We need a six-axis loading arm, the kind with a parallelogram linkage working its elbow, for shops that load heavy blanks into machine tools. We make machine-tending equipment and sell it through dealers, who install it and look after it. Plan on 300 a year.

It has to handle 60 kg at the tool face, with the load's centre of gravity up to 150 mm in front of that face and 100 mm off its axis. I want at least 1.9 m from the first axis to the tool face. Customers put machines all round it, so it must turn half a circle either way from straight ahead, at 150°/s or better. Their tools fit ISO 9409-1-80-6-M8. The base goes on the floor plate our dealers already stock, with four M20 anchors on a 490 mm square. It has to get through workshop doors, so nothing on the body wider than 1.1 m, and the dealers' lifting gear wants it under 750 kg. There will be coolant about, so IP65. Supply is 400 V three-phase, from a separate cabinet, and 5 bar air.

Ship it with an air-operated gripper for light work: parts of 2 kg, 200 to 225 mm wide, and it mustn't drop them if the air fails. Heavier jobs get the customer's own tool. Bear in mind that we have no gear grinder, that expensive hard tooling won't pay at this number, and that two fitters with a hoist put each one together.

## Design

**What 60 kg asks of each joint**

I start at the tool. The load's centre may lie 150 mm beyond the tool face and 100 mm off its axis. With the face 150 mm from the wrist centre, the worst lever is √(300² + 100²) = 316 mm, so the load asks 60 × 9.81 × 0.316 = 186 Nm of axes 4 and 5. The hand itself adds less than 15 Nm. Both axes are rated at 221 Nm. Axis 6 sees 60 × 9.81 × 0.1 = 59 Nm against 118.

For reach I take the shoulder 310 mm out from the first axis, an 860 mm upper arm, and a forearm whose wrist centre lies 815 mm ahead of the elbow and 172 mm above it. The elbow can't straighten fully, for a reason that comes with the linkage.

**The linkage and its two drives**

A 248 mm crank at the shoulder and an equal lever on the elbow make the parallelogram. When the upper arm moves alone, the forearm keeps its attitude. The arm's drive therefore carries the outer weight at 860 mm only, however far the load overhangs. I estimate 83 kg from the elbow outwards and 86 kg for the arm: (60 + 83) × 9.81 × 0.86 = 1,206 Nm, plus about 300 Nm for the arm itself. That is 1,500 Nm against a rated 1,600. A spring or gas balancer would relieve the drive, but it adds mass and another item for dealers to service, so I leave it out for now. The thin margin stays open: if the masses, worked out from the model, use it up, the arm needs a balancer after all. The crank's drive needs an estimated 830 Nm with the load at the tool face and about 100 Nm more for the overhang.

The link's force grows as the parallelogram flattens. Buffers keep crank and arm between 27° and 156° apart. At the drive's 4,000 Nm peak the link then carries 4,000 / (0.248 × sin 24°) = 40 kN. The arm stops 18° short of straight, which leaves 310 + 1,672 + 150 = 2,132 mm to the tool face.

Both shoulder motors could sit on one side with nested shafts. Facing each other they need only plain 156:1 cycloidal reducers, and the width is 2 × (135 + 115 + 205) = 910 mm, which passes the door.

Hanging arm and crank each from its own reducer fails, though. The link pulls 234 mm from the arm's reducer face, and 40 kN × 0.234 m is 9.4 kNm against the 4 kNm of tilt that its bearings take. So the crank gets a stub that runs in an 80 mm needle bearing in the arm's hub, so that arm and crank bear on both cheeks.

**All the way round, with a stop**

A 26-tooth pinion, a 101-tooth gear and a hollow 35:1 reducer give 136:1. At 170°/s the motor turns at 3,850 of its 4,500 rpm. Its 17.9 Nm becomes 17.9 × 136 × 0.8 = 1,948 Nm, which I rate at 1,940. We can't grind teeth, so I put the gears ahead of the reducer: 0.16 mm of play in the mesh is 0.16 / 101 / 35 × 2,132 = 0.1 mm at the tool face.

A fixed stop of this size would end the travel at 157°. Mine trails 25° in a slot under the turret, so a post on the base holds it only at 182° either way.

**A wrist without long shafts**

Wrist motors behind the elbow, with concentric shafts and bevel gears, would take weight off the forearm. But these two weigh 5.8 kg together and cost the crank's drive only about 40 Nm. I put motor 5 across the wrist housing, driving through a spur train of 24, 80 and 56 teeth and a 41:1 reducer. Motor 6 sits in the tilting hand with an 81:1 reducer. Motor 4 stands behind the elbow and turns the whole forearm through 45 and 111 teeth and a hollow 33:1 reducer.

**Iron inboard, aluminium outboard**

At 300 a year, sand castings suit the large pieces. Patterns are affordable, and cores give hollow sections with room for cables. Weldments would cost our fitters jigs and straightening before every bore. I allow 1.5° of draft on most walls and 3 mm of stock on most machined faces.

Base, turret, arm, crank and link are ductile iron, because they take the drives' peaks and the stops' blows. Elbow housing, forearm and wrist housing are A356 aluminium, since each kilogram there loads the shoulder. The forearm is a 104 mm tube with an 84 mm bore. Where the plain tube begins, the payload bends it with 60 × 9.81 × 0.915 = 539 Nm, about 8.5 MPa. The tilting hand is iron again, as it is small and full of threads.

Gears, shafts and pins are 42CrMo4. The gears are hobbed and induction-hardened, with ground bores. Motors, reducers, bearings, seals and the gripper are bought.

The gripper is a wide parallel unit whose fingers stand 180 to 250 mm apart. At 227 N and a friction of 0.1 it holds 2 × 0.1 × 227 = 45 N, against 20 N for a 2 kg part. Its valve rests in the shut position, and non-return valves in the air inlets trap the pressure.

**Cables**

The harness lies in a loop on the base's floor plate, which winds and unwinds with axis 1, then rises through the hollow reducer. It runs inside the upper arm, arches behind the elbow and enters the hollow forearm. Slit rubber inserts with one hole per cable close the base, the wrist and the hand's trunnion. Motor 6's leads coil round a spool on axis 5 like a clock spring. From the elbow on, the gripper's two air tubes run outside in a conduit.

**Putting it together**

The first reducer goes on the base and the turret on the reducer. Arm, crank, elbow housing and link are pinned together on the bench and lowered between the cheeks by hoist. The shoulder reducers slide in from outside and are bolted to arm and crank. Their cases have 0.12 mm of play all round, and are tightened only once the needle bearing has centred them. Forearm, wrist, harness and covers follow.

The shoulder motors come off outwards after four screws each. The brake leaves with the motor, and an arm held by a prop alone would fall if the prop were forgotten. So each motor plate carries a 16 mm locking pin, whose 68 mm head covers one of the motor's screws and a corner of its flange: the motor can't come off before the pin does. The pin then goes through the turret into the arm, which stands upright for it, or into the crank at 30° below level. There the crank's 930 Nm press with 930 / 0.189 = 4.9 kN, 25.5 mm from the turret's wall. That is 125 Nm, or about 360 MPa in the bored pin, against the 650 MPa that its tempered steel bears. A fitter can still lay the pin aside, so the dealers' manual must make locking the first step. Where a dead motor leaves them off the pins' holes, a hoist must take the weight and bring them there with the brake released.

**Check against the brief**

- Payload of 60 kg with its overhang: not shown yet. Holding still, axis 2 is the tightest, at 94% of its rated torque. That rests on estimated masses, and 13% more from the elbow outwards would use up the margin, so it must be confirmed on the first robot, at rest and over a full working cycle.
- Reach of 1.9 m: met, 2,132 mm inside the buffers.
- Half a turn either way at 150°/s: met, ±180° at 170°/s.
- Tool face and floor anchors: met, with six M8 on an 80 mm circle round a 50 mm pilot, and four M20 on a 490 mm square.
- Width under 1.1 m: met, 910 mm.
- Mass under 750 kg: met on paper. The links add up to about 570 kg by estimate and I declare 645 kg; the first robot must be weighed.
- IP65: to be tested. Gear chambers and motors are sealed, and inserts close the cables' ways into base, wrist and hand.
- 400 V from a separate cabinet: met, all six motors are 400 V types.
- 5 bar: open until the gripper below is settled.
- No gear grinder or hard tooling: met, with hobbed teeth and sand castings.
- Two fitters with a hoist: not shown; the lifts have to be tried on the first robot.
- Gripper: 200 to 225 mm is met, and 2 kg is met at rest. In fast moves and without air the hold is missed. At full reach and 170°/s, or 2.97 rad/s, a part held 0.25 m beyond the tool face needs 2.97² × 2.38 = 21 m/s² to stay on its circle. It pulls with 2 × √(21² + 9.81²) = 46 N, and more in braking, while a leak or burst hose lets it drop. It takes a stronger, heavier gripper whose springs alone hold the part in such moves, and that hold is to be tested. The springs must press with more than 46 / (2 × 0.1) = 230 N. How much more braking asks, and which gripper of this stroke opens against them on 5 bar, has to be worked out.

The weak spots are these:

- The hard stop of axis 1 takes a loaded, outstretched arm only up to about 80°/s. From full speed the controller's limits and the brake must act first. At 170°/s the blow has (170 / 80)² = 4.5 times the energy, so the controller gets a safety-rated limit that brakes axis 1 below 80°/s before the stop; its braking angle must be tested.
- The buffers with which arm and link meet the crank are struck on part of their face, so they serve slow moves only. Crank and arm get such a limit too, which stops them before they touch until a test shows what speed these buffers bear.
- The base's cable loop flexes on about 48 mm, where 75 is usual, and several other moving loops are tight too. They must be laid wider or get cables made for such bends, and then the harness needs a life test.
- Unground teeth mesh at up to 12.7 m/s and may be heard. Noise and wear must be measured at that speed; if they are too high, a supplier has to grind the gears.
- The gripper has no switches to confirm its grip. Its body has grooves for them, but switches and cable must still be added.

**What holds up the release**

The model that follows doesn't have the gripper with springs, and can't be released without it. The limits of axis 1, crank and arm hold it up too, until their braking is tested. So do axis 2's unproven torque, the tight cable loops, the missing switches, and the tests of sealing, lifts, mass and gear noise named above.

design.py (build123d, millimetres) builds the pieces and their assembly, and ends with product, the parts list, where each made piece names the folder of its shop programs. Its other words: bodies: what moves as one, the first standing still; joins: how the copies of a body hold; joints: a tree, each at 0 in the pose drawn; stops: copies that meet at the end of a range; loops: pins that close a linkage; couples: gears, screws, belts and cables; followers: pushed along until they touch; order: each copy with the way it comes from, and how far; show: about six seconds of the product at work; stands: false if it is held, hung or bolted down; mounted: what a wall, door or bench holds; pushed: stays until it is moved on; part_of: the larger machine; yearly: how many are made in a year; spec: the ratings, loads, sizes and flows of such a product; drives: what moves each axis; tools: tool points with their payload; harnesses: wires and cables with their ends, holds and runs, cut to length. Part 1 of 5:

FILE: design.py
"""Six-axis loading arm with a parallelogram elbow drive and a pneumatic gripper."""

import math
from collections import defaultdict, namedtuple
from contextlib import contextmanager
from functools import cache

from build123d import *


# ---------------------------------------------------------------- axes and pose
SHOULDER_X, SHOULDER_Z = 310, 650
ARM_LENGTH, CRANK_LENGTH = 860, 248
RISE, FOREARM_LENGTH, HAND_LENGTH = 172, 815, 150
LEVER_DROOP = 6  # the elbow's lever points this far below the forearm's line
SWING, LEAN, PITCH, ROLL = 54, -43, 6, 90

STOCK, DRAFT, LEAD_IN = 3, 1.5, 0.5
EDGE_BREAK = 0.3  # round the castings' machined faces; it is milled, but not drawn
PILOT_PLAY, RUN = 0.04, 0.05  # between a spigot and its bored seat; a side between the parts of a bought unit
MILLED_PLAY, PRESS = 0.14, 0.04  # in a milled bore, added to the bore where the spigot is a bought unit's; interference of a press fit
FLOAT, TRUE_PLAY = 0.24, 0.02  # round a reducer that a second bearing centres before it is screwed tight; in a turned pilot that centres a motor
EYE_THREAD = (12, 23)  # diameter and depth for an eye bolt DIN 580 M12, whose shank is 20.5 long
COARSE = {3: 0.5, 4: 0.7, 5: 0.8, 6: 1, 8: 1.25, 10: 1.5, 12: 1.75, 16: 2, 20: 2.5}
CLEARANCE = {3: 3.4, 4: 4.5, 5: 5.5, 6: 6.6, 8: 9, 10: 11, 12: 13.5, 16: 17.5, 20: 22}
HEAD = {3: 5.5, 4: 7, 5: 8.5, 6: 10, 8: 13, 10: 16, 12: 18, 20: 30}
SOCKET = {3: 2.5, 4: 3, 5: 4, 6: 5, 8: 6, 10: 8, 12: 10, 20: 17}
KEYS = {14: (5, 2.3), 16: (5, 2.3), 19: (6, 2.8), 24: (8, 3.3)}  # DIN 6885: width, depth in the hub
GLAND = 1.2  # depth for an O-ring of 1.5 cord; like every other it is squeezed a fifth
CENTRE = [(0, 0)]
HORN, TIE = 26, 17  # length of a tie horn, and where its tie sits
MARK = (3, 1.5)  # diameter and depth of a zero mark; two face each other across a joint at its zero
CUT, KEEP = Mode.SUBTRACT, Mode.INTERSECT


# ---------------------------------------------------------------- sketches and features
def point(axis, u, v, w):
    """A point at height w along an axis; (u, v) are the other two coordinates in their usual order."""
    return Vector({"X": (w, u, v), "Y": (u, w, v), "Z": (u, v, w)}[axis[-1]])


def sign(side):
    return -1 if side[0] == "-" else 1


def polar(r, angle, at=(0, 0)):
    return at[0] + r * math.cos(math.radians(angle)), at[1] + r * math.sin(math.radians(angle))


def bolt_circle(d, count, start=0, at=(0, 0)):
    return [polar(d / 2, start + 360 * k / count, at) for k in range(count)]


def grid(us, vs):
    return [(u, v) for u in us for v in vs]


def seat(side, level, at=(0, 0)):
    """The place of a piece whose z axis stands out of that side."""
    across = (0, 1, 0) if side[-1] == "X" else (1, 0, 0)
    return Plane(point(side, *at, level), across, point(side, 0, 0, sign(side))).location


def bends(line):
    """The arcs (centre u, centre v, radius; negative if hollow) that round the inner corners (u, v, radius) of an anticlockwise line."""
    arcs = []
    for a, (u, v, r), b in zip(line, line[1:-1], line[2:]):
        back, on = Vector(a[0] - u, a[1] - v).normalized(), Vector(b[0] - u, b[1] - v).normalized()
        turn = on.cross(back).Z
        centre = Vector(u, v) + (back + on) * (r / abs(turn))
        arcs.append((centre.X, centre.Y, math.copysign(r, turn)))
    return arcs


def rounded(corners):
    return bends([corners[-1], *corners, corners[0]])


def mirrored(lower):
    """A rounded outline from the corners of its lower half."""
    return rounded([*lower, *[(u, -v, r) for u, v, r in reversed(lower)]])


def oblong(u0, u1, v0, v1, r):
    return rounded([(u0, v0, r), (u1, v0, r), (u1, v1, r), (u0, v1, r)])


def square(size, r, at=(0, 0), angle=0):
    return [(*p, r) for p in bolt_circle((size - 2 * r) * math.sqrt(2), 4, angle + 45, at)]


def trace(outline, inset=0):
    """Start, middle, end and radius of each arc of an outline; tangents join one arc to the next."""
    arcs = [(u, v, math.copysign(max((r - inset) * math.copysign(1, r), 0.2), r)) for u, v, r in outline]
    normals = [math.degrees(math.atan2(b[1] - a[1], b[0] - a[0]) - math.acos((a[2] - b[2]) / math.dist(a[:2], b[:2]))) for a, b in zip(arcs, arcs[1:] + arcs[:1])]
    runs = []
    for k, (u, v, r) in enumerate(arcs):
        sweep = (normals[k] - normals[k - 1]) % 360 - (360 if r < 0 else 0)
        runs.append((*[polar(r, normals[k - 1] + sweep * t, (u, v)) for t in (0, 0.5, 1)], r))
    return runs


def wire(axis, outline, level, inset=0):
    """An outline as a wire: one circle, sharp corners (u, v), or arcs joined by tangents."""
    if len(outline) == 1:
        return Wire.make_circle(outline[0][2] - inset, Plane(seat(axis[-1], level, outline[0][:2])))
    if len(outline[0]) == 2:
        return Wire.make_polygon([point(axis, *p, level) for p in outline])
    runs = [[point(axis, *p, level) for p in run[:3]] for run in trace(outline, inset)]
    return Wire([e for run, after in zip(runs, runs[1:] + runs[:1]) for e in (Edge.make_three_point_arc(*run), Edge.make_line(run[2], after[0]))])


def pad(axis, outline, start, end, mode=Mode.ADD):
    extrude(Face(wire(axis, outline, start)), amount=end - start, dir=point(axis, 0, 0, 1), mode=mode)


def pegs(axis, spots, d, start, end, mode=Mode.ADD):
    extrude([Face(wire(axis, [(*at, d / 2)], start)) for at in spots], amount=end - start, dir=point(axis, 0, 0, 1), mode=mode)


def block(x0, x1, y0, y1, z0, z1, mode=Mode.ADD):
    pad("Z", [(x0, y0), (x1, y0), (x1, y1), (x0, y1)], z0, z1, mode)


def hexagon(across):
    return bolt_circle(across / math.cos(math.pi / 6), 6)


def turned(profile, axis="Z", at=(0, 0)):
    """A solid of revolution from (radius, height) corners; a third number rounds the corner."""
    corners = [point(axis, at[0] + p[0], at[1], p[1]) for p in profile]
    face = Face(Wire.make_polygon(corners))
    for corner, p in zip(corners, profile):
        if len(p) == 3:
            face = face.fillet_2d(p[2], [face.vertices().sort_by_distance(corner)[0]])
    return Solid.revolve(face, 360, Axis(point(axis, *at, 0), point(axis, 0, 0, 1)))


def band(inner, outer, start, end):
    return [(inner / 2, start), (outer / 2, start), (outer / 2, end), (inner / 2, end)]


def drafted(axis, outline, start, end, parting, edges=(0, 0), draft=DRAFT):
    """A cast body between two heights. It has its outline at the parting and leans in both ways; edges rounds its two ends."""
    levels = [start, parting, end] if start < parting < end else [start, end]
    body = Solid.make_loft([wire(axis, outline, w, abs(w - parting) * math.tan(math.radians(draft))) for w in levels], ruled=True)
    for radius, pick in zip(edges, (0, -1)):
        if radius:
            body = body.fillet(radius, body.faces().sort_by(getattr(Axis, axis))[pick].edges())
    return body


# A machined feature is cut from one side: it begins "above" its level and ends "depth" below it.
Feature = namedtuple("Feature", "kind name side level where d depth above other fit", defaults=(0, 0, 0, 0, False))


def faced(name, side, level, box, above=STOCK):
    return Feature("face", name, side, level, box, above=above)


def pocket(name, side, level, outline, depth, above=0):
    return Feature("pocket", name, side, level, outline, 0, depth, above)


def arc_slot(name, side, level, radius, half_angle, width, depth):
    """A slot round the origin, to both sides of +u."""
    return Feature("slot", name, side, level, [polar(radius, a) for a in (-half_angle, 0, half_angle)], width, depth)


def bored(name, side, level, at, d, depth, cored=0, above=0, fit=True):
    return Feature("bore", name, side, level, [at], d, depth, above, cored, fit)


def gland(side, level, at, pilot):
    """The recess for an O-ring round a pilot bore."""
    return bored("O-ring recess", side, level, at, pilot + 4, GLAND, pilot - 8, fit=False)


def spigot(name, side, level, at, d, depth, clear):
    return Feature("spigot", name, side, level, [at], d, depth, 0, clear, True)


def backfaced(name, side, level, at, d, clear):
    return Feature("back", name, side, level, [at], d, 2 * STOCK, 0, clear)


def sunk(name, side, level, spots, d, depth, above=0):
    return Feature("sink", name, side, level, spots, d, depth, above)


def drilled(name, side, level, spots, d, depth, above=0):
    return Feature("drill", name, side, level, spots, d, depth, above)


def tapped(name, side, level, spots, d, depth, above=0, pitch=0):
    return Feature("tap", name, side, level, spots, d, depth, above, pitch or COARSE[d])


def reamed(name, side, level, spots, d, depth):
    return Feature("ream", name, side, level, spots, d, depth)


def pilot_hole(f):
    """Diameter and full depth of the drilled hole of a feature."""
    return {"tap": (f.d - f.other, f.depth + 3 * f.other), "ream": (round(f.d - 0.3, 1), f.depth + 1), "drill": (f.d, f.depth)}[f.kind]


def removed(f):
    """The solids that a machined feature takes away."""
    out, r, top = sign(f.side), f.d / 2, f.above + 0.5
    if f.kind in ("face", "pocket"):
        outline = f.where if f.kind == "pocket" else [(f.where[i], f.where[j]) for i, j in ((0, 2), (1, 2), (1, 3), (0, 3))]
        return [Solid.extrude(Face(wire(f.side, outline, f.level - out * f.depth)), point(f.side, 0, 0, out * (f.depth + top)))]
    if f.kind == "slot":
        with BuildSketch(mode=Mode.PRIVATE) as slot:
            SlotArc(Edge.make_three_point_arc(*f.where), f.d)
        return [Solid.extrude(seat(f.side[-1], f.level - out * f.depth) * slot.sketch.face(), point(f.side, 0, 0, out * (f.depth + top)))]
    if f.kind == "spigot":
        profile = [(r - LEAD_IN - top, top), (r, -LEAD_IN), (r, -f.depth), (f.other / 2, -f.depth), (f.other / 2, top)]
    elif f.kind == "back":
        profile = band(f.d, f.other, -f.depth, 0)
    elif f.kind in ("bore", "sink"):
        mouth = [(r + LEAD_IN, top), (r + LEAD_IN, 0), (r, -LEAD_IN)] if f.fit else [(r, top)]
        profile = [(0, top), *mouth, (r, -f.depth), (0, -f.depth)]
    else:
        d, deep = pilot_hole(f)
        step = [(d / 2, -f.depth), (d / 2, -deep)] if d < f.d else []
        profile = [(0, top), (r, top), (r, -f.depth), *step, (0, -deep - d / 2 * math.tan(math.radians(20)))]
    return [turned([(q, f.level + out * w) for q, w in profile], f.side, at) for at in f.where]


def tapered(axis, at, d, start, end):
    """A round boss or cored hole, which narrows from its start."""
    return drafted(axis, [(*at, d / 2)], *sorted((start, end)), start)


def machine(features):
    for side in dict.fromkeys(f.side for f in features):
        add([solid for f in features if f.side == side for solid in removed(f)], mode=CUT)


def jig_holes(kind, holes):
    """Tapped or drilled holes (place of the mouth, diameter, depth) that are made in a drill jig."""
    for place, d, depth in holes:
        add(removed(kind("", "+Z", 0, CENTRE, d, depth))[0].moved(place), mode=CUT)


def tie_horn(axis, at, start, d, mode):
    """A finger along the harness, which a cable tie goes round."""
    pegs(axis, [at], d, start, start + HORN, mode)


def keyway(shaft, start, end):
    width, deep = KEYS[shaft]
    block(0, shaft / 2 + deep, -width / 2, width / 2, start, end, CUT)


def key(shaft, start, end):
    width, deep = KEYS[shaft]
    block(0, shaft / 2 + deep - 0.3, -width / 2, width / 2, start, end)


# ---------------------------------------------------------------- servo motors (bought); flange face at z = 0, shaft toward -z
Servo = namedtuple("Servo", "frame length flange circle screw pilot shaft reach")
MAIN_SERVO = Servo(142, 205, 13, 165, 10, 130, 24, 50)  # flange IEC 60072 FF165
ROLL_SERVO = Servo(100, 148, 10, 115, 8, 95, 19, 55)
BEND_SERVO = Servo(80, 145, 8, 90, 6, 70, 16, 50)
TWIST_SERVO = Servo(60, 150, 7, 70, 5, 50, 14, 30)
BRAKE_FROM, ENCODER_FROM = 0.62, 0.84  # shares of a motor's length
PLUG_PITCH, PLUG_STAND, PLUG_BACK = 38, 14, 32


def servo_screws(s, at=(0, 0), angle=0):
    return bolt_circle(s.circle, 4, angle + 45, at)


def servo_sockets(s):
    """Mouths of the power and the encoder socket: angled, sealed and round; the smallest motor has one potted outlet for both its cables."""
    if s.frame >= 100:
        return [(x, -s.frame / 2 - PLUG_STAND, s.length - PLUG_BACK if s is MAIN_SERVO else s.flange + PLUG_BACK) for x in (-PLUG_PITCH / 2, PLUG_PITCH / 2)]
    if s is BEND_SERVO:
        return [(x, -s.frame / 2 - 11, s.length - 52) for x in (13, -13)]
    return [(9, -s.frame / 2 - 7, s.length - 28)]


def socket_housings(s, end):
    half = 6 if s is TWIST_SERVO else 10
    for x, y, z in servo_sockets(s):
        pad("Z", oblong(x - half, x + half, y - half, 12 - s.frame / 2, half - 2), *sorted((z, end)))


def servo_section(s, start, end):
    pad("Z", square(s.frame - 2, s.frame / 6), start, end)
    pegs("Z", bolt_circle(s.circle + 3 * s.screw, 4, 45), 5.2 * s.screw, start, end, CUT)


def make_servo_stator(s):
    end = round(BRAKE_FROM * s.length)
    with BuildPart() as p:
        servo_section(s, s.flange, end)
        pad("Z", square(s.frame, s.frame / 14), 0, s.flange)
        pegs("Z", CENTRE, s.pilot, -3, 0)
        pegs("Z", servo_screws(s), CLEARANCE[s.screw], 0, s.flange, CUT)
        pegs("Z", CENTRE, s.shaft + 2 * RUN, -3, end, CUT)
        pegs("Z", CENTRE, s.frame / 2 + 1, 20, end - 8, CUT)
        if s is ROLL_SERVO:
            socket_housings(s, s.flange + 5)
    return p.part


def make_servo_rotor(s):
    with BuildPart() as p:
        pegs("Z", CENTRE, s.shaft, -s.reach, s.length - 12)
        chamfer(p.edges().sort_by(Axis.Z)[0], LEAD_IN)
        pegs("Z", CENTRE, s.frame / 2, 20 + RUN, round(BRAKE_FROM * s.length) - 8 - RUN)
        key(s.shaft, 2 - s.reach, -12)
    return p.part


def make_servo_brake(s):
    with BuildPart() as p:
        servo_section(s, round(BRAKE_FROM * s.length), round(ENCODER_FROM * s.length))
        pegs("Z", CENTRE, s.shaft + 1, 0, s.length, CUT)
    return p.part


def make_servo_encoder(s):
    with BuildPart() as p:
        servo_section(s, round(ENCODER_FROM * s.length), s.length)
        pegs("Z", CENTRE, s.frame / 2, 0, s.length - 8, CUT)
        lid = [polar(0.48 * s.frame, 90 * k + a) for k in range(4) for a in (-24, 24)]
        pegs("Z", lid, s.frame / 16, s.length - 4, s.length, CUT)
        pegs("Z", lid, s.frame / 22, s.length - 4, s.length - 1)
        if s is not ROLL_SERVO:
            socket_housings(s, s.length - (11 if s is TWIST_SERVO else 5))
            pad("Z", square(s.frame, 1), 0, round(ENCODER_FROM * s.length), CUT)  # they reach over the brake
    return p.part


# ---------------------------------------------------------------- spur gears
Gear = namedtuple("Gear", "module teeth width")
SWING_PINION, SWING_GEAR = Gear(2, 26, 24), Gear(2, 101, 22)
ROLL_PINION, ROLL_GEAR = Gear(1.5, 45, 18), Gear(1.5, 111, 16)
BEND_PINION, BEND_IDLER, BEND_GEAR = Gear(1.5, 24, 15), Gear(1.5, 80, 14), Gear(1.5, 56, 14)
# At top speed axis 1 meshes at 10.5 m/s, axis 4 at 12.7 and axis 5 at 7.5, for a second at a time.
PRESSURE_ANGLE, BACKLASH = 20, 0.08  # the flanks stay as hobbed and hardened, as the shop has no gear grinder


def tip_radius(g):
    return g.module * (g.teeth / 2 + 1)


def centre_distance(a, b):
    return a.module * (a.teeth + b.teeth) / 2


def cut_teeth(g):
    """Involute gaps from z = 0 to the gear's width; a tooth stands on +x."""
    pitch, angle = g.module * g.teeth / 2, math.radians(PRESSURE_ANGLE)
    radii = (pitch - 1.25 * g.module, pitch, pitch + 1.15 * g.module)
    rolls = [math.acos(min(1, pitch * math.cos(angle) / r)) for r in radii]
    halves = [math.degrees((math.pi * g.module / 2 - BACKLASH) / (2 * pitch) + math.tan(angle) - angle - math.tan(a) + a) for a in rolls]
    near, far = [polar(r, h) for r, h in zip(radii, halves)], [polar(r, 360 / g.teeth - h) for r, h in zip(radii, halves)]
    gap = Face(Wire([Edge.make_three_point_arc(*near), Edge.make_line(near[2], far[2]), Edge.make_three_point_arc(*far[::-1]), Edge.make_line(far[0], near[0])]))
    extrude([gap.rotate(Axis.Z, 360 * k / g.teeth) for k in range(g.teeth)], amount=g.width, dir=(0, 0, 1), mode=CUT)


def gear_blank(g, bore, hub=0, length=0):
    r, c, end = bore / 2, LEAD_IN, length or g.width
    boss = [(hub / 2, g.width), (hub / 2, end - c), (hub / 2 - c, end)] if hub else []
    return [(r + c, 0), (tip_radius(g), 0), (tip_radius(g), g.width), *boss, (r + c, end), (r, end - c), (r, c)]


Pinion = namedtuple("Pinion", "gear bore hub length")
PINION_BEARING, PINION_BEARINGS_Z, PINION_NECK = (40, 68, 15), (35, 62), 46  # two 6008 carry the swing pinion; its motor gives it only torque
PINIONS = {"Swing": Pinion(SWING_PINION, MAIN_SERVO.shaft, PINION_BEARING[0] + PRESS / 4, 83), "Roll": Pinion(ROLL_PINION, ROLL_SERVO.shaft, 40, 48), "Bend": Pinion(BEND_PINION, BEND_SERVO.shaft, 31, 50)}
SET_SCREW, SET_SCREW_BACK = 5, 10
CIRCLIPS = {40: (37.5, 47, 1.75), 16: (15.2, 20, 1)}  # DIN 471: groove, outside, thickness
PINION_GROOVE = (CIRCLIPS[40][0], PINION_BEARINGS_Z[1] + PINION_BEARING[2], CIRCLIPS[40][2] + 0.1)  # diameter, from, width
PINION_SPACER = band(PINION_BEARING[0] + 0.2, PINION_NECK, 0, PINION_BEARINGS_Z[1] - PINION_BEARINGS_Z[0] - PINION_BEARING[2])


def swing_pinion_blank():
    n = PINIONS["Swing"]
    blank = gear_blank(*n)
    return [*blank[:3], (PINION_NECK / 2, n.gear.width), (PINION_NECK / 2, PINION_BEARINGS_Z[0]), (n.hub / 2, PINION_BEARINGS_Z[0]), *blank[4:]]


def make_pinion(n):
    with BuildPart() as p:
        add(turned(gear_blank(*n)))
        cut_teeth(n.gear)
        keyway(n.bore, 0, n.length)
        pegs("X", [(0, n.length - SET_SCREW_BACK)], SET_SCREW, -n.hub, 0, CUT)
    return p.part


def make_gear(g, blank, features=(), keyed=0):
    with BuildPart() as p:
        add(turned(blank))
        machine(features)
        if keyed:
            keyway(keyed, 0, g.width)
        cut_teeth(g)
    return p.part


def make_turned(profile, features=()):
    with BuildPart() as p:
        with BuildSketch(Plane.XZ):
            Polygon(*profile, align=None)
        revolve(axis=Axis.Z)
        machine(features)
    return p.part


def make_casting(casting, features, threaded=(), plain=()):
    with BuildPart() as p:
        add(casting)
        machine(features)
        jig_holes(tapped, threaded)
        jig_holes(drilled, plain)
    return p.part


Sheet = namedtuple("Sheet", "thickness outline holes windows threads", defaults=((), ()))


def make_flat(sheet):
    with BuildPart() as p:
        pad("Z", sheet.outline, 0, sheet.thickness)
        for d, spots in (*sheet.holes, *sheet.threads):
            pegs("Z", spots, d, 0, sheet.thickness, CUT)
        for window in sheet.windows:
            pad("Z", window, 0, sheet.thickness, CUT)
    return p.part


def sleeve_profile(bore, outer, length, nose=(LEAD_IN, LEAD_IN)):
    """nose: depth and length of the chamfer that leads a seal's lip onto the far end."""
    a, b, c = bore / 2, outer / 2, LEAD_IN
    return [(a + c, 0), (b - c, 0), (b, c), (b, length - nose[1]), (b - nose[0], length), (a + c, length), (a, length - c), (a, c)]


# ---------------------------------------------------------------- base
BASE_HALF, BASE_TOP, DECK, LEDGE, FOOT = 272, 182, 152, 138, 30
BASE_REAR, BOX_TOP = -306, 188
ANCHORS = grid((-245, 245), (-245, 245))
BASE_PLAN = mirrored([(-BASE_HALF, -BASE_HALF, 26), (100, -BASE_HALF, 60), (180, -240, 30), (222, -BASE_HALF, 25), (BASE_HALF, -BASE_HALF, 26), (BASE_HALF, -222, 25), (240, -180, 30), (BASE_HALF, -100, 60)])
BASE_SKIRT = [(0, -STOCK), (400, -STOCK), (400, FOOT + 2), (270, FOOT + 2, 25), (252, LEDGE, 5), (214, LEDGE, 4), (202, 152, 8), (168, 160, 40), (146, BASE_TOP + STOCK), (0, BASE_TOP + STOCK)]
BASE_HOLLOW = [(0, -20), (222, -20), (222, 30), (236, 32), (236, 40), (204, 118, 30), (186, 136, 10), (130, DECK - 2, 15), (89, DECK - 2), (87, DECK), (56, DECK), (56, 200), (0, 200)]
STOP_RIBS = [7.5 + 15 * k for k in range(-9, 9)]
SWING_PILOT, SWING_BOLTS, SWING_DOWEL = 120, bolt_circle(200, 12, 15), [(100, 0)]
PANEL_Z = 100
PANEL_SCREWS = grid((-132, 0, 132), (-68, 68))
DATUM_X, DATUM_Z, DATUM_SCREWS = 268, 137, [(-66, 0), (66, 0)]
STOP_PADS = [polar(218, a) for a in (-150, -139, 139, 150)]  # for blocks with which a user narrows the swing
POST_IN, POST_STEP, POST_OUT, POST_HALF, POST_LOW, POST_TOP = 184, 239, 266, 18, 244, 260  # end stop of axis 1
POST_ROOT, POST_WAIST = 40, 206  # half width of its foot, and the height at which the blend runs out
BASE_EYES, BASE_EYE_Z = grid((-262,), (-132, 132)), BOX_TOP + 3
ZERO_PIN, ZERO_PIN_D = [(-195, 0)], 8  # a pin through the turret's lug into the post masters axis 1
FLOOR_PLATE_Z, FLOOR_PLATE_R, FLOOR_PLATE_SCREWS = 10, 242, bolt_circle(466, 12, 15)
EARTH_X, EARTH_BOSS = -250, (-104, 56)
BASE_TIE = (-167, 40)
BASE_FEATURES = [
    faced("sole", "-Z", 0, (BASE_REAR - 6, BASE_HALF + 6, -BASE_HALF - 6, BASE_HALF + 6)),
    bored("carrier screw face", "-Z", DECK, (0, 0), 226, 0, 174, STOCK, fit=False),
    bored("floor plate recess", "-Z", 0, (0, 0), 2 * FLOOR_PLATE_R + 2, FLOOR_PLATE_Z, 440, fit=False),
    pocket("drain groove", "-Z", 0, oblong(BASE_REAR - 16, 14 - FLOOR_PLATE_R, -7, 7, 6), 3),
    tapped("floor plate screws", "-Z", FLOOR_PLATE_Z, FLOOR_PLATE_SCREWS, 6, 12),
    faced("reducer face", "+Z", BASE_TOP, (-152, 152, -152, 152)),
    bored("reducer pilot", "+Z", BASE_TOP, (0, 0), SWING_PILOT, 34, 112),
    drilled("carrier screws", "+Z", BASE_TOP, SWING_BOLTS, CLEARANCE[12], 32),
    reamed("carrier dowel", "+Z", BASE_TOP, SWING_DOWEL, 10, 12),
    *[bored("anchor seat", "+Z", FOOT, at, 42, 0, above=STOCK, fit=False) for at in ANCHORS],
    *[bored("anchor or locating hole", "+Z", FOOT, at, CLEARANCE[20], FOOT + 0.5, above=STOCK, fit=False) for at in ANCHORS + grid((-200,), (-240, 240))],
    tapped("stop block screws", "+Z", 160, STOP_PADS, 8, 14),
    tapped("stop block bolts", "+Z", LEDGE + 3, [polar(232, a) for a in (-120, 120)], 12, 12),
    reamed("zero pin", "+Z", POST_LOW, ZERO_PIN, ZERO_PIN_D, 12),
    *[bored("lifting eye seat", "+Z", BASE_EYE_Z, at, 42, 0, above=STOCK, fit=False) for at in BASE_EYES],
    tapped("lifting eyes", "+Z", BASE_EYE_Z, BASE_EYES, *EYE_THREAD),
    faced("datum face", "+X", DATUM_X, (-80, 80, DATUM_Z - 20, DATUM_Z + 20)),
    tapped("datum plate screws", "+X", DATUM_X, [(y, DATUM_Z) for y, _ in DATUM_SCREWS], 4, 9),
    faced("connector face", "-X", BASE_REAR, (-185, 185, 0, BOX_TOP)),
    tapped("connector plate screws", "-X", BASE_REAR, [(y, PANEL_Z + z) for y, z in PANEL_SCREWS], 6, 12),
    sunk("earth face", "-X", EARTH_X, [EARTH_BOSS], 20, 0, STOCK),
    tapped("earth screw", "-X", EARTH_X, [EARTH_BOSS], 6, 14),
]
DATUM_PLATE = Sheet(3, oblong(-76, 76, -11, 11, 1), [(CLEARANCE[4], DATUM_SCREWS)], [oblong(-2, 2, -7, 7, 1.5)])
BASE_DRAIN, DRAIN_THREAD = [(-205, 0)], (12, 1)
FLOOR_PLATE = Sheet(3, [(0, 0, FLOOR_PLATE_R)], [(CLEARANCE[6], FLOOR_PLATE_SCREWS)], threads=[(DRAIN_THREAD[0], BASE_DRAIN)])  # closes the base, and the harness loop glides on it


@cache
def cast_base():
    plan = wire("Z", BASE_PLAN, 0)
    with BuildPart() as box:
        pad("X", rounded([(-180, -30, 3), (180, -30, 3), (154, BOX_TOP, 8), (-154, BOX_TOP, 8)]), BASE_REAR - STOCK, -150)
        add(turned([(0, LEDGE + 6), (252, LEDGE + 6, 20), (278, BOX_TOP + 5), (0, BOX_TOP + 5)]), mode=CUT)
        block(-400, 0, -200, 200, -40, -STOCK, CUT)
    with BuildPart() as p:
        add(turned(BASE_SKIRT))
        add(drafted("Z", BASE_PLAN, -STOCK, 200, -STOCK), mode=KEEP)
        fillet([edge for edge in p.edges() if all((edge @ t).Z > FOOT and plan.distance_to(point("Z", (edge @ t).X, (edge @ t).Y, 0)) < 2 for t in (0, 0.5, 1))], 5)
        add(box.part)
        rib = drafted("Z", oblong(190, 248, -9, 9, 5), LEDGE - 4, 153, LEDGE - 4, draft=10)
        add([rib.rotate(Axis.Z, a) for a in STOP_RIBS])
        add([drafted("Z", [(*polar(232, a + 7.5), 9)], LEDGE - 1, LEDGE + 3, LEDGE - 1, draft=15) for a in STOP_RIBS[:-1]])
        add([drafted("Z", oblong(196, 240, -12, 12, 4), LEDGE, 160, LEDGE, draft=4).rotate(Axis.Z, math.degrees(math.atan2(y, x))) for x, y in STOP_PADS])
        add([drafted("Z", [(*at, 19)], 150, BASE_EYE_Z + STOCK, 150, draft=3) for at in BASE_EYES])
        pad("Y", [(240, 95), (DATUM_X + STOCK, DATUM_Z - 13), (DATUM_X + STOCK, DATUM_Z + 12), (240, DATUM_Z + 12)], -78, 78)
        add(drafted("Z", oblong(-POST_OUT, -POST_IN, -POST_HALF, POST_HALF, 6), LEDGE + 2, POST_TOP, LEDGE + 2))
        add(Solid.make_loft([wire("Z", oblong(back - POST_OUT, -POST_IN - back, -half, half, 6), z)
                             for z, half, back in ((LEDGE + 3, POST_ROOT, -2), (LEDGE + 37, POST_HALF + 6, 0), (POST_WAIST, POST_HALF - 1, 1))]))
        pad("Y", [(-POST_STEP, POST_LOW), (1 - POST_IN, POST_LOW), (1 - POST_IN, POST_TOP + 1), (-POST_STEP - 2, POST_TOP + 1)], -POST_HALF, POST_HALF, CUT)
        add(turned(BASE_HOLLOW), mode=CUT)
        pad("X", oblong(-124, 124, PANEL_Z - 58, PANEL_Z + 58, 10), BASE_REAR - 10, -276, CUT)
        pad("X", rounded([(-152, 20, 10), (152, 20, 10), (140, 124, 10), (-140, 124, 10)]), -286, -150, CUT)
        pad("X", oblong(EARTH_BOSS[0] - 10, EARTH_BOSS[0] + 10, 12, EARTH_BOSS[1] + 10, 6), EARTH_X + 3, EARTH_X + 22)
        pegs("X", [EARTH_BOSS], 16, EARTH_X - STOCK, EARTH_X + 4)
        pegs("Y", [BASE_TIE], 16, -200, 200)  # tie bar for the harness
        tie_horn("X", (0, BASE_TIE[1] + 1), BASE_TIE[0], 13, Mode.ADD)
    return p.part


def make_base():
    return make_casting(cast_base(), BASE_FEATURES)


# ---------------------------------------------------------------- axis 1: hollow cycloidal reducer (bought), centre gear and cable sleeve
RING_D, RING_Z, TURRET_Z, RING_PILOT = 324, 224, 242, 270
SWING_MOTOR_BEARING, SWING_MOTOR_TURN = 142, -27
SWING_MOTOR = polar(centre_distance(SWING_PINION, SWING_GEAR), SWING_MOTOR_BEARING)
RING_BOLTS = [polar(150, a) for a in (*range(-170, 31, 20), 43, 72, 90, 104, 178)]  # the last five stand clear of the rear horn and the motor's boss
RING_DOWEL = [polar(150, -60)]  # the pilot centres the turret, and a diamond pin clocks it
SWING_GEAR_Z, SWING_GEAR_BORE, SWING_GEAR_BOLTS = 262, 84, bolt_circle(104, 6)
SWING_SEAL = (70, 90, 10)
SWING_SLEEVE_Z, SWING_SLEEVE_D, SWING_SLEEVE_LENGTH = 182, SWING_SEAL[0] + PRESS, 126
SWING_SLEEVE = sleeve_profile(62, SWING_SLEEVE_D, SWING_SLEEVE_LENGTH, (1.5, 4))
SWING_DRAIN = ("+Y", 150, (0, 192))  # old grease leaves under the reducer's gears
SWING_GEAR_BLANK = gear_blank(SWING_GEAR, SWING_GEAR_BORE)
SWING_GEAR_FEATURES = [sunk("screw heads", "+Z", SWING_GEAR.width, SWING_GEAR_BOLTS, 11, 7), drilled("screws", "+Z", SWING_GEAR.width, SWING_GEAR_BOLTS, CLEARANCE[6], SWING_GEAR.width + 0.5)]


def make_swing_reducer_ring():
    with BuildPart() as p:
        add(turned([(125 + RUN, RING_Z), (RING_D / 2, RING_Z), (RING_D / 2, TURRET_Z), (RING_PILOT / 2, TURRET_Z), (RING_PILOT / 2, 248), (125 + RUN, 248)]))
        add(turned(band(274, 282.2, TURRET_Z - 2.4, TURRET_Z)), mode=CUT)
        pegs("Z", RING_BOLTS, 10, RING_Z, TURRET_Z, CUT)
        pegs("Z", RING_DOWEL, 10, TURRET_Z - 12, TURRET_Z, CUT)
    return p.part


def make_swing_reducer_case():
    with BuildPart() as p:
        add(turned([(125 + RUN, 185), (150, 185, 2), (150, 199), (146, 202), (146, RING_Z), (135 + RUN, RING_Z), (135 + RUN, 200), (125 + RUN, 200)]))
        with BuildSketch(Plane.XY.offset(200)):
            with PolarLocations(148, 16):
                Rectangle(12, 22)
        extrude(amount=RING_Z - 200)
        pegs("Y", [SWING_DRAIN[2]], 8, 120, SWING_DRAIN[1], CUT)
    return p.part


def make_swing_reducer_carrier():
    pilot = (SWING_PILOT - PILOT_PLAY) / 2
    with BuildPart() as p:
        add(turned([(32, 176), (pilot, 176), (pilot, BASE_TOP), (125, BASE_TOP), (125, 250), (50, 250), (50, 218), (35, 218), (35, SWING_SLEEVE_Z), (32, SWING_SLEEVE_Z)]))
        add(turned(band(240, 270, 200 + RUN, RING_Z - RUN)))
        pegs("Z", CENTRE, 116, 226, 240, CUT)
        pegs("Z", SWING_BOLTS, 12, BASE_TOP, BASE_TOP + 25, CUT)
        pegs("Z", SWING_DOWEL, 10.02, BASE_TOP, BASE_TOP + 14, CUT)
    return p.part


def make_swing_reducer_input():
    with BuildPart() as p:
        pegs("Z", CENTRE, 100 - 2 * RUN, 219, 251)
        pegs("Z", CENTRE, 116 - 2 * RUN, 226 + RUN, 240 - RUN)
        pegs("Z", CENTRE, 122, 251, SWING_GEAR_Z)
        pegs("Z", CENTRE, SWING_GEAR_BORE - PILOT_PLAY, SWING_GEAR_Z, SWING_GEAR_Z + 6)
        pegs("Z", CENTRE, 74, 200, 280, CUT)
        pegs("Z", SWING_GEAR_BOLTS, 6, 251, SWING_GEAR_Z, CUT)
    return p.part


# ---------------------------------------------------------------- turret
SHOULDER = (SHOULDER_X, SHOULDER_Z)
OUTPUT_Y, CHEEK_IN, CHEEK_SEAT, CHEEK_OUT, CHEEK_R, WEB_IN = 135, 140, 185, 209, 128, 168
FLOOR, DOME, SWING_PAD = 282, 312, 352
RING_SEAT, COLLAR_TOP, PINION_Z, PINION_WAY = FLOOR - 1, 330, SWING_GEAR_Z - 1, 60
CHAMBER_TOP, COLLAR_BORE, SWING_PAD_T, ZERO_LUG_Z = 292, 76, 14, FLOOR - 11
SWING_CHAMBER = [(0, 230), (109.5, 230), (108, CHAMBER_TOP, 4), (36, CHAMBER_TOP), (35, COLLAR_TOP), (0, COLLAR_TOP)]
# height, front, half width, corner radius, and how far the front falls back to each side, which is its draft
TURRET_ROWS = [(TURRET_Z + 4, 186, 166, 150, 14), (280, 266, 181, 135, 14), (330, 342, 190, 112, 11), (395, 394, 195, 92, 7), (465, 427, 199, 76, 6), (540, 437, 202, 62, 6), (SHOULDER_Z, 432, 205, 40, 6)]
TURRET_SIDE = rounded([(-58, 200, 9), (500, 200, 9), (500, 700, 9), (222, 700, 9), (-58, 272, 9)])
TURRET_WALL, NOTCH_Z, NOTCH_HALF = 24, 432, CHEEK_IN + 5  # the notch takes the arm at the end of its forward travel
NOTCH = rounded([(-104, NOTCH_Z, 10), (0, NOTCH_Z - 3, 40), (104, NOTCH_Z, 10), (NOTCH_HALF, 570, 40), (NOTCH_HALF, 720, 5), (-NOTCH_HALF, 720, 5), (-NOTCH_HALF, 570, 40)])
CASE_D, CASE_FLANGE, CASE_BOLTS = 202, 238, bolt_circle(218, 20)
CHEEK_BOLTS = [(SHOULDER_X + u, SHOULDER_Z + v) for u, v in CASE_BOLTS]
LUG, LUG_Z = (SHOULDER_X + 94, 189), SHOULDER_Z + 114
FORK_BOSSES, FORK_BOSS_Y = [(-4, 297), (181, 297)], 205
NAME_PAD, NAME_PAD_Y = rounded([(8, 336, 3), (106, 336, 3), (106, 368, 3), (28, 368, 3)]), -196
CABLE_WINDOW = oblong(122, 176, 326, 366, 7)
WINDOW_CLIPS, WINDOW_CLIP_Z = grid((128,), (-157, 157)), 329  # each holds a motor's two cables clear of its window's edges
BRACKET_Y, BRACKET_SCREWS = 55, [(28, 78), (62, 78)]
SWING_PORTS = [polar(85, a) for a in (-70, 0)]  # grease filler and vent
# A stop buffer is 30 of polyurethane on a steel back. Squeezed by 12 it has taken 520 J and pushes with 110 kN; its screw's head lies 22 deep.
STOP_BUFFER, STOP_BUFFER_T, STOP_BUFFER_SEAT, STOP_BUFFER_THREAD = (54, 36), 36, 6, (8, 16)
# The stop of axis 1 trails: the base's post pushes it along a slot, so that it holds fast only at 182 degrees either way.
# Its tongue takes the blow at the slot's end, and two studs hang it there. It stops the fully loaded, outstretched arm from 80 degrees a second;
# from higher speeds the controller's limits and the brake must act first
STOP_R, STOP_Z, STOP_FLANK, STOP_TRAIL, STOP_STUD = 205, 229, 23, 25, 4.4
STOP_BACK = POST_HALF - 1.8 + STOP_BUFFER_T
TRACK_Z, TRACK_TOP, TRACK_HALF, STUD_D, STUD_LENGTH, STUD_PLAY = 248, 288, 40, 16, 25, 0.3
TONGUE_W, TONGUE_TOP = 24, TRACK_TOP + 5.5 - STUD_LENGTH
# Axis 2 ends half a degree past its range, where a lug on the arm meets one of two horns on the far cheek, over the whole face of a buffer.
LEAN_BACK, LEAN_FORWARD, OVERRUN = -60, 125, 0.5
HORN_SLOPE, HORN_FACE, REAR_HORN_FACE, HORN_Y, HORN_IN, HORN_TIP = 118.5, 0, -116, 150, 130, 197
ARM_STOP_Z, ARM_STOP_TURN = 165, HORN_SLOPE - LEAN_FORWARD - OVERRUN
# turn, outline, widest at, outer face
HORNS = [(HORN_SLOPE, rounded([(HORN_FACE, 118, 3), (66, 100, 3), (72, 114, 3), (36, 150, 20), (30, HORN_TIP, 4), (HORN_FACE, HORN_TIP, 4)]), NOTCH_HALF, 172),
         (ARM_STOP_TURN + LEAN_BACK - OVERRUN, rounded([(REAR_HORN_FACE, 30, 4), (REAR_HORN_FACE, HORN_TIP, 4), (-142, HORN_TIP, 4), (-205, 60, 8), (-190, 30, 8)]), WEB_IN + 4, 188)]
# Axis 3 ends half a degree past its range, where the crank's buffer meets an anvil that is cast between the near web and the front wall
CRANK_DOWN, CRANK_UP = -65, 100
ANVIL_IN, ANVIL_DRAFT = -77, 1
ANVIL = rounded([(42, 0, 4), (-42, 0, 4), (-42, -16, 5), (-25, -30, 20), (-25, -95, 4), (1, -95, 4), (1, -48, 20), (42, -16, 5)])  # from the middle of the buffer's face


def on_cheek(turn):
    return Pos(SHOULDER_X, 0, SHOULDER_Z) * Rot(0, turn, 0)


def swung(place, x, z):
    """Where a point of a swung part lies, seen along y."""
    at = (place * Pos(x, 0, z)).position
    return at.X, at.Z


# While a shoulder motor is off, a pin through the turret holds the arm upright, or the crank at 30 degrees below level
LOCK_HOLE, LOCK_BOSS_Y = 17, (WEB_IN + 3, CHEEK_OUT + 1)
ARM_LOCK, CRANK_LOCK = (-58, 147), (-185, -38)  # in the middle of the arm's lug, and in the crank's outer prong
ARM_LOCK_AT, CRANK_LOCK_AT = swung(on_cheek(ARM_STOP_TURN), *ARM_LOCK), swung(on_cheek(-30), *CRANK_LOCK)


HORN_STOP = on_cheek(HORNS[1][0]) * seat("+X", REAR_HORN_FACE, (HORNS[1][2], ARM_STOP_Z)) * Rot(0, -DRAFT, 90) * Pos(0, HORNS[1][2] - HORN_Y, 0)  # the rear horn carries its buffer
TURRET_FEATURES = [
    bored("ring face", "-Z", TURRET_Z, (0, 0), 348, 0, 216, STOCK, fit=False),
    bored("ring pilot", "-Z", TURRET_Z, (0, 0), RING_PILOT + MILLED_PLAY, 11, 216),
    spigot("stop track", "-Z", TURRET_Z, (0, 0), 346, TRACK_Z - TURRET_Z, 466),
    arc_slot("tongue slot", "-Z", TRACK_Z, STOP_R, STOP_TRAIL + STOP_STUD - 0.25, TONGUE_W + 2, TONGUE_TOP + 1 - TRACK_Z),
    arc_slot("stud slot", "-Z", TONGUE_TOP + 1, STOP_R, STOP_TRAIL + STOP_STUD + 0.5, STUD_D + STUD_PLAY, TRACK_TOP - TONGUE_TOP),
    reamed("ring dowel", "-Z", TURRET_Z, RING_DOWEL, 10.02, 13),
    drilled("ring screws", "-Z", TURRET_Z, RING_BOLTS, CLEARANCE[10], FLOOR - TURRET_Z + 1),
    pocket("motor face", "+Z", SWING_PAD, square(156, 12, SWING_MOTOR, SWING_MOTOR_TURN), 0, STOCK),
    bored("motor pilot", "+Z", SWING_PAD, SWING_MOTOR, MAIN_SERVO.pilot + PILOT_PLAY, 5, PINION_WAY),
    bored("pinion bearing seat", "+Z", SWING_PAD - 5, SWING_MOTOR, PINION_BEARING[1] - PRESS / 4, SWING_PAD - 5 - PINION_Z - PINION_BEARINGS_Z[0], PINION_WAY),
    sunk("ring screw seats", "+Z", RING_SEAT, RING_BOLTS, 18, 0, 2),
    reamed("zero pin", "+Z", FLOOR, ZERO_PIN, ZERO_PIN_D, 15),
    drilled("arm's locking hole", "+Y", LOCK_BOSS_Y[1], [ARM_LOCK_AT], LOCK_HOLE, 40),
    drilled("crank's locking hole", "-Y", -202, [CRANK_LOCK_AT], LOCK_HOLE, 36),
    tapped("motor screws", "+Z", SWING_PAD, servo_screws(MAIN_SERVO, SWING_MOTOR, SWING_MOTOR_TURN), 10, 19.5),
    bored("sleeve seal", "-Z", CHAMBER_TOP, (0, 0), *SWING_SEAL[1:], COLLAR_BORE - 2 * STOCK),
    bored("grommet seat", "-Z", CHAMBER_TOP + SWING_SEAL[2], (0, 0), COLLAR_BORE, COLLAR_TOP - CHAMBER_TOP - SWING_SEAL[2] + 1, COLLAR_BORE - 2 * STOCK, fit=False),
    tapped("grease ports", "-Z", CHAMBER_TOP, SWING_PORTS, 8, DOME - CHAMBER_TOP + 3),
    *[f for side in ("-Y", "+Y") for f in (
        bored("cheek face", side, sign(side) * CHEEK_OUT, SHOULDER, 2 * CHEEK_R + 2, 0, CASE_D - 3 * STOCK, STOCK, fit=False),
        bored("flange seat", side, sign(side) * CHEEK_OUT, SHOULDER, CASE_FLANGE + 2, CHEEK_OUT - CHEEK_SEAT, CASE_D - 3 * STOCK, fit=False),
        bored("reducer pilot", side, sign(side) * CHEEK_SEAT, SHOULDER, CASE_D + FLOAT, CHEEK_SEAT - CHEEK_IN + 1, CASE_D - 3 * STOCK),
        pocket("lifting lug", side, sign(side) * (LUG[1] + 21), oblong(LUG[0] - 30, LUG[0] + 30, LUG_Z, LUG_Z + 28, 11), 42),
        drilled("reducer screws", side, sign(side) * CHEEK_SEAT, CHEEK_BOLTS, 8 - COARSE[8], CHEEK_SEAT - CHEEK_IN + 1),
        tapped("reducer screws", side, sign(side) * CHEEK_SEAT, CHEEK_BOLTS, 8, 24),
        tapped("equipment screw", side, sign(side) * 195, [(195, 395)], 6, 12, 2),
        tapped("transport bracket screws", side, sign(side) * FORK_BOSS_Y, FORK_BOSSES, 16, 20))],
]
TURRET_MARKS = [(seat("+Z", SHOULDER_Z + CHEEK_R, (SHOULDER_X, s * (CHEEK_IN + 8))), *MARK) for s in (-1, 1)]
TURRET_JIG_HOLES = [*[(seat("+Z", LUG_Z, (LUG[0], y)), *EYE_THREAD) for y in (-LUG[1], LUG[1])], *[(seat("+Z", DOME, at), 8, 12) for at in BRACKET_SCREWS],
                    *[(seat("+Z", WINDOW_CLIP_Z, at), 6, 10) for at in WINDOW_CLIPS], (HORN_STOP, *STOP_BUFFER_THREAD)]


def turret_section(z, front, half, r, crown):
    return wire("Z", rounded([(-120, -half, 5), (front - crown, -half, r), (front, 0, 60), (front - crown, half, r), (-120, half, 5)]), z)


def sector(inner, outer, start, end, half_angle):
    """Part of a ring, which widens upward."""
    lean = (end - start) * math.tan(math.radians(DRAFT))
    face = Face(wire("Y", [(inner, start), (outer, start), (outer + lean, end), (inner - lean, end)], 0))
    return Solid.revolve(face, 2 * half_angle, Axis.Z).rotate(Axis.Z, -half_angle)


@cache
def cast_turret():
    under_pad = SWING_PAD - SWING_PAD_T
    anvil_face = CRANK_BUFFER_Z - BUFFER_T + (LINK_Y + CHEEK_SEAT) * math.tan(math.radians(ANVIL_DRAFT))
    with BuildPart() as room:
        rows = [(FLOOR - 1, 210, 0, 140, 14), *TURRET_ROWS[2:-1], (SHOULDER_Z + 5, *TURRET_ROWS[-1][1:])]
        add(Solid.make_loft([turret_section(z, front - TURRET_WALL - (14 if FLOOR < z < 350 else 0), WEB_IN - (2 if z < FLOOR else 0), r - 20, crown) for z, front, _, r, crown in rows]))
        add([turned([(0, s * HORN_Y), (CHEEK_R - 1, s * HORN_Y), (CHEEK_R + 9, s * (WEB_IN + 2)), (0, s * (WEB_IN + 2))], "Y", SHOULDER) for s in (-1, 1)], mode=CUT)  # blends the cheeks into the webs
        add(on_cheek(CRANK_DOWN - OVERRUN) * Pos(CRANK_BUFFER_X, 0, anvil_face) * drafted("Y", ANVIL, -CHEEK_SEAT, ANVIL_IN, -CHEEK_SEAT, (0, 2), ANVIL_DRAFT), mode=CUT)
    with BuildPart() as p:
        add(Solid.make_loft([turret_section(*row) for row in TURRET_ROWS]))
        add(drafted("Y", TURRET_SIDE, -220, 220, 0), mode=KEEP)
        add([drafted("Y", oblong(x - 18, x + 18, z - 22, z + 42, 6), *sorted((s * HORN_Y, s * FORK_BOSS_Y)), s * HORN_Y) for x, z in FORK_BOSSES for s in (-1, 1)])
        add(room.part, mode=CUT)
        pad("X", NOTCH, 372, 460, CUT)
        add(turned([(0, TURRET_Z - STOCK), (170, TURRET_Z - STOCK), (171, ZERO_LUG_Z), (170.6, FLOOR, 4), (136, FLOOR, 3), (128, DOME, 12), (0, DOME)]))
        add(turned([(0, 250), (52, 250), (68, ZERO_LUG_Z), (66, under_pad + 4), (0, under_pad + 4)], at=SWING_MOTOR))
        add(drafted("Z", square(149, 12, SWING_MOTOR, SWING_MOTOR_TURN), under_pad, SWING_PAD + STOCK, under_pad))
        add([drafted("Z", [(*at, 12), (*SWING_MOTOR, 20)], DOME - 6, under_pad + 4, under_pad + 4) for at in servo_screws(MAIN_SERVO, SWING_MOTOR, SWING_MOTOR_TURN)])
        for s, clip in zip((-1, 1), WINDOW_CLIPS):
            add(turned([(0, s * CHEEK_IN), (CHEEK_R, s * CHEEK_IN, 4), (CHEEK_R - 1.5, s * (CHEEK_OUT + STOCK), 5), (0, s * (CHEEK_OUT + STOCK))], "Y", SHOULDER))
            add(drafted("Z", [(LUG[0], s * LUG[1], 17.5), (SHOULDER_X + 30, s * LUG[1], 19)], SHOULDER_Z + 45, LUG_Z, SHOULDER_Z + 45))
            add(tapered("Z", (LUG[0], s * LUG[1]), 30, LUG_Z, SHOULDER_Z + CHEEK_R - 0.1))  # cast tall, as feet for the first set-up; they and the cheeks stand on 40 mm blocks there, as the locking pin's boss rises 29 higher
            add(drafted("Z", [(*clip, 9), (clip[0], s * (WEB_IN - 3), 9.5)], FLOOR - 1.5, WINDOW_CLIP_Z, FLOOR - 1.5))
        add([on_cheek(turn) * drafted("Y", outline, HORN_IN, out, widest) for turn, outline, widest, out in HORNS])
        add(drafted("Y", NAME_PAD, NAME_PAD_Y, -WEB_IN - 12, -WEB_IN - 12, draft=5))
        add(drafted("Y", [(*ARM_LOCK_AT, 18), (*swung(on_cheek(ARM_STOP_TURN), -37, 94), 22)], *LOCK_BOSS_Y, LOCK_BOSS_Y[0]))  # boss for the arm's locking pin
        add(drafted("Z", [(-203, 0, 13), (-160, 0, 24)], FLOOR - 14, FLOOR, ZERO_LUG_Z))  # mastering lug
        add(tapered("Z", (0, 0), 93, DOME - 1, COLLAR_TOP))
        add(sector(168, 230, TRACK_Z - STOCK, TRACK_TOP, TRACK_HALF))
        add(sector(STOP_R - 18, STOP_R + 18, TRACK_TOP, TRACK_TOP + 30, TRACK_HALF - 4), mode=CUT)
        for s in (-1, 1):
            add(tapered("Y", SHOULDER, CASE_D - 5, s * (CHEEK_OUT + 4), s * HORN_IN), mode=CUT)
            add(drafted("Y", CABLE_WINDOW, *sorted((s * (WEB_IN - 3), s * 210)), s * 210), mode=CUT)
        add(turned(SWING_CHAMBER), mode=CUT)
        add(drafted("Z", [(*SWING_MOTOR, PINION_WAY / 2 + 2)], 258, 360, 360, draft=1), mode=CUT)
    return p.part


def make_turret():
    return make_casting(cast_turret(), TURRET_FEATURES, TURRET_JIG_HOLES, TURRET_MARKS)


STOP_IN, STOP_OUT, STOP_BOTTOM = 186, 242, 211
STOP_OUTLINE = mirrored([(x, (STOP_BACK - polar(x, STOP_FLANK)[1]) / polar(1, STOP_FLANK)[0], 2) for x in (STOP_IN, STOP_OUT)])
STOP_STUDS = [polar(STOP_R, a) for a in (-STOP_STUD, STOP_STUD)]
TONGUE = [(*at, TONGUE_W / 2) for at in STOP_STUDS]
STOP_FEATURES = [tapped("studs", "+Z", TONGUE_TOP, STOP_STUDS, 12, 21)]
STOP_HOLES = [(Rot(0, 0, sign(side) * STOP_FLANK) * seat(side, -sign(side) * STOP_BACK, (POST_IN + STOP_BUFFER[0] / 2 + 2, STOP_Z)), *STOP_BUFFER_THREAD) for side in ("-Y", "+Y")]


def make_swing_stop():
    with BuildPart() as p:
        pad("Z", STOP_OUTLINE, STOP_BOTTOM, TRACK_Z)
        pad("Z", TONGUE, TRACK_Z, TONGUE_TOP)
        machine(STOP_FEATURES)
        jig_holes(tapped, STOP_HOLES)
    return p.part

# ---------------------------------------------------------------- axes 2 and 3: cycloidal reducers (bought) and motor plates; output face at z = 0
CARRIER_D, CARRIER_PILOT, CARRIER_BOLTS, CARRIER_SEAT = 168, 80, bolt_circle(118, 10), 60
CARRIER_DOWEL = [(0, 59)]
PLATE_R, PLATE_Z, CASE_END, PLATE_RIM, PLATE_STEP, PLATE_TOP = 121, 75, 82, 95, 103, 115
GREASE_PORTS, GREASE_BOSS = [(0, 85), (0, -85)], PLATE_TOP  # filler, on a boss, and drain
PULLER_HOLE = [polar(113, 45)]  # the locking pin's screw keeps it clean
# The locking pin is stowed on the puller hole, where its head covers one of the motor's screws and a corner of the motor's flange
LOCK_PIN_LENGTH, LOCK_PIN_FOOT = 68, 18  # under its head, and under the head of the screw that holds it
LOCK_PIN = [(CLEARANCE[5] / 2, 0), (7, 0), (8, 1), (8, LOCK_PIN_LENGTH), (34, LOCK_PIN_LENGTH), (34, LOCK_PIN_LENGTH + 5), (33, LOCK_PIN_LENGTH + 6),
            (4.75, LOCK_PIN_LENGTH + 6), (4.75, LOCK_PIN_FOOT), (CLEARANCE[5] / 2, LOCK_PIN_FOOT)]
# The plate centres the motor on the reducer's case: both pilots are bored H7 in one chucking, and it stands clear of the turret
PLATE_BORES = [(CASE_D + TRUE_PLAY, CASE_END + 0.2), (CARRIER_D + 7, CASE_END + 3), (MAIN_SERVO.pilot + TRUE_PLAY, PLATE_TOP + 0.5)]  # diameter, and where it ends
PLATE_TURNING = [bored("reducer face", "-Z", PLATE_Z, (0, 0), 2 * PLATE_R + 2, 0, above=STOCK, fit=False),
                 *[bored("pilot", "-Z", PLATE_Z, (0, 0), d, end - PLATE_Z) for d, end in PLATE_BORES]]
PLATE_FEATURES = [
    faced("motor face", "+Z", PLATE_TOP, (-76, 76, -76, 98)),
    gland("+Z", PLATE_TOP, (0, 0), MAIN_SERVO.pilot),
    sunk("screw seats", "+Z", PLATE_RIM, CASE_BOLTS, 14.5, 0, 2),
    drilled("reducer screws", "+Z", PLATE_RIM, CASE_BOLTS, CLEARANCE[8], PLATE_RIM - PLATE_Z + 1),
    sunk("puller hole seat", "+Z", PLATE_RIM, PULLER_HOLE, 18, 0, 2),
    tapped("motor screws", "+Z", PLATE_TOP, servo_screws(MAIN_SERVO), 10, 20),
    *[f for at, top in zip(GREASE_PORTS, (GREASE_BOSS, PLATE_STEP)) for f in (drilled("grease port", "+Z", top, [at], 8 - COARSE[8], top - CASE_END - 2.5), tapped("grease port", "+Z", top, [at], 8, 12))],
]
PLATE_JIG_HOLES = [(seat("+Z", PLATE_RIM, *PULLER_HOLE), 5, PLATE_RIM - PLATE_Z + 2)]


@cache
def cast_motor_plate():
    with BuildPart() as p:
        add(drafted("Z", [(0, 0, PLATE_R)], PLATE_Z - STOCK, PLATE_RIM + 2, PLATE_Z - STOCK, (0, 3)))
        add(drafted("Z", [(0, 0, 97)], PLATE_RIM, PLATE_STEP, PLATE_RIM, (0, 2)))
        add(drafted("Z", square(147, 12), PLATE_RIM, PLATE_TOP + STOCK, PLATE_RIM))
        add(drafted("Z", [(*GREASE_PORTS[0], 10.5), (0, 70, 13)], PLATE_RIM, GREASE_BOSS + STOCK, PLATE_RIM))
        add(tapered("Z", (0, 0), MAIN_SERVO.pilot - 5, PLATE_TOP + 5, PLATE_Z - 5), mode=CUT)
    return p.part


def make_motor_plate():
    return make_casting(cast_motor_plate(), PLATE_TURNING + PLATE_FEATURES, PLATE_JIG_HOLES)


def make_shoulder_reducer_case():
    with BuildPart() as p:
        add(turned(band(CARRIER_D + 2 * RUN, CASE_D, 3, CASE_END)))
        add(turned(band(190, CASE_FLANGE, CHEEK_SEAT - OUTPUT_Y, PLATE_Z)))
        pegs("Z", CENTRE, CARRIER_D + 14 + 2 * RUN, 20, 60, CUT)
        add(turned(band(179, 187.2, CASE_END - 2.2, CASE_END)), mode=CUT)
        pegs("Z", CASE_BOLTS, CLEARANCE[8], 0, CASE_END, CUT)
    return p.part


def make_shoulder_reducer_carrier():
    end = CASE_END - 1
    with BuildPart() as p:
        pegs("Z", CENTRE, CARRIER_D, 0, end)
        pegs("Z", CENTRE, CARRIER_D + 14, 20 + RUN, 60 - RUN)
        pegs("Z", CENTRE, CARRIER_PILOT - PILOT_PLAY, -5, 0)
        pegs("Z", CENTRE, 42 + 2 * RUN, 30, end, CUT)
        pegs("Z", CENTRE, 52, 40, 50, CUT)
        pegs("Z", CARRIER_BOLTS, CLEARANCE[12], 0, end, CUT)
        pegs("Z", CARRIER_BOLTS, 20, CARRIER_SEAT, end, CUT)
        pegs("Z", CARRIER_DOWEL, 10.02, 0, 14, CUT)
    return p.part


def make_shoulder_reducer_input():
    with BuildPart() as p:
        pegs("Z", CENTRE, 42, 31, 105)
        pegs("Z", CENTRE, 51, 40 + RUN, 50 - RUN)
        pegs("Z", CENTRE, MAIN_SERVO.shaft, PLATE_TOP - MAIN_SERVO.reach, 105, CUT)
        keyway(MAIN_SERVO.shaft, PLATE_TOP - MAIN_SERVO.reach, 105)
    return p.part


# ---------------------------------------------------------------- upper arm; shoulder axis at the origin, elbow on +z
ARM_HALF, ARM_WALL, HUB_R, EAR_R, EAR_IN = 68, 14, 100, 50, 44
ELBOW = (0, ARM_LENGTH)
ARM_FRONT = [(HUB_R, 0), (116, 420, 2400), (73, 785, 25), (46, 835)]
ARM_REAR = [(-46, 835), (-74, 790, 25), (-69, 450, 2400), (-HUB_R, 0)]
ARM_OUTLINE = [(0, 0, HUB_R), *bends(ARM_FRONT), (*ELBOW, EAR_R), *bends(ARM_REAR)]
ARM_ROOM = rounded([(-82, -64, 58), (84, -64, 58), (116 - ARM_WALL, 420, 2000), (60, 780, 20), (54, 800, 5), (-56, 800, 5), (-60, 780, 20), (ARM_WALL - 69, 450, 2000)])
ARM_TIES = [(24, 173), (8, 723)]
ELBOW_SHAFT_D, EAR_CORE, EAR_BORES = 40, 33, {"-Y": 42, "+Y": 41}
BUFFER_T, BUFFER_SEAT = 19, 4  # the screws bear on the steel back, and their heads lie below the pad's stroke
ARM_STOP_FACES, ARM_STOP_DRAFT = {"+X": HORN_FACE - STOP_BUFFER_T, "-X": REAR_HORN_FACE + STOP_BUFFER_T}, 1  # ribbed lug on the far side
ARM_STOP = Rot(0, ARM_STOP_TURN, 0) * seat("+X", ARM_STOP_FACES["+X"], (HORN_Y, ARM_STOP_Z)) * Rot(0, ARM_STOP_DRAFT, 90)
# The crank's stub runs in a needle bearing in the arm's hub, so that arm and crank bear on both cheeks
NEEDLE_BEARING, NEEDLE_RACE, HUB_SEAL = (80, 95, 25), (70, 80, 35), (80, 95, 8)  # NK 80/25 on IR 70x80x35
HUB_NOSE = -88
NEEDLE_Y = HUB_NOSE + HUB_SEAL[2] + NEEDLE_BEARING[2]
ARM_MARKS = [(seat("+Z", HUB_R - 11, (0, OUTPUT_Y - 6)), *MARK)]
ARM_BUFFER = Pos(-42, -80, 233) * Rot(0, -111, 0)
HUB_TANGENT = math.degrees(math.atan2(*trace(ARM_OUTLINE)[0][2]))
HUB_COVER_FROM, HUB_COVER_TO, HUB_COVER_SCREWS = -52, 72, (-24, 44)  # along the arm's front, from where it meets the hub
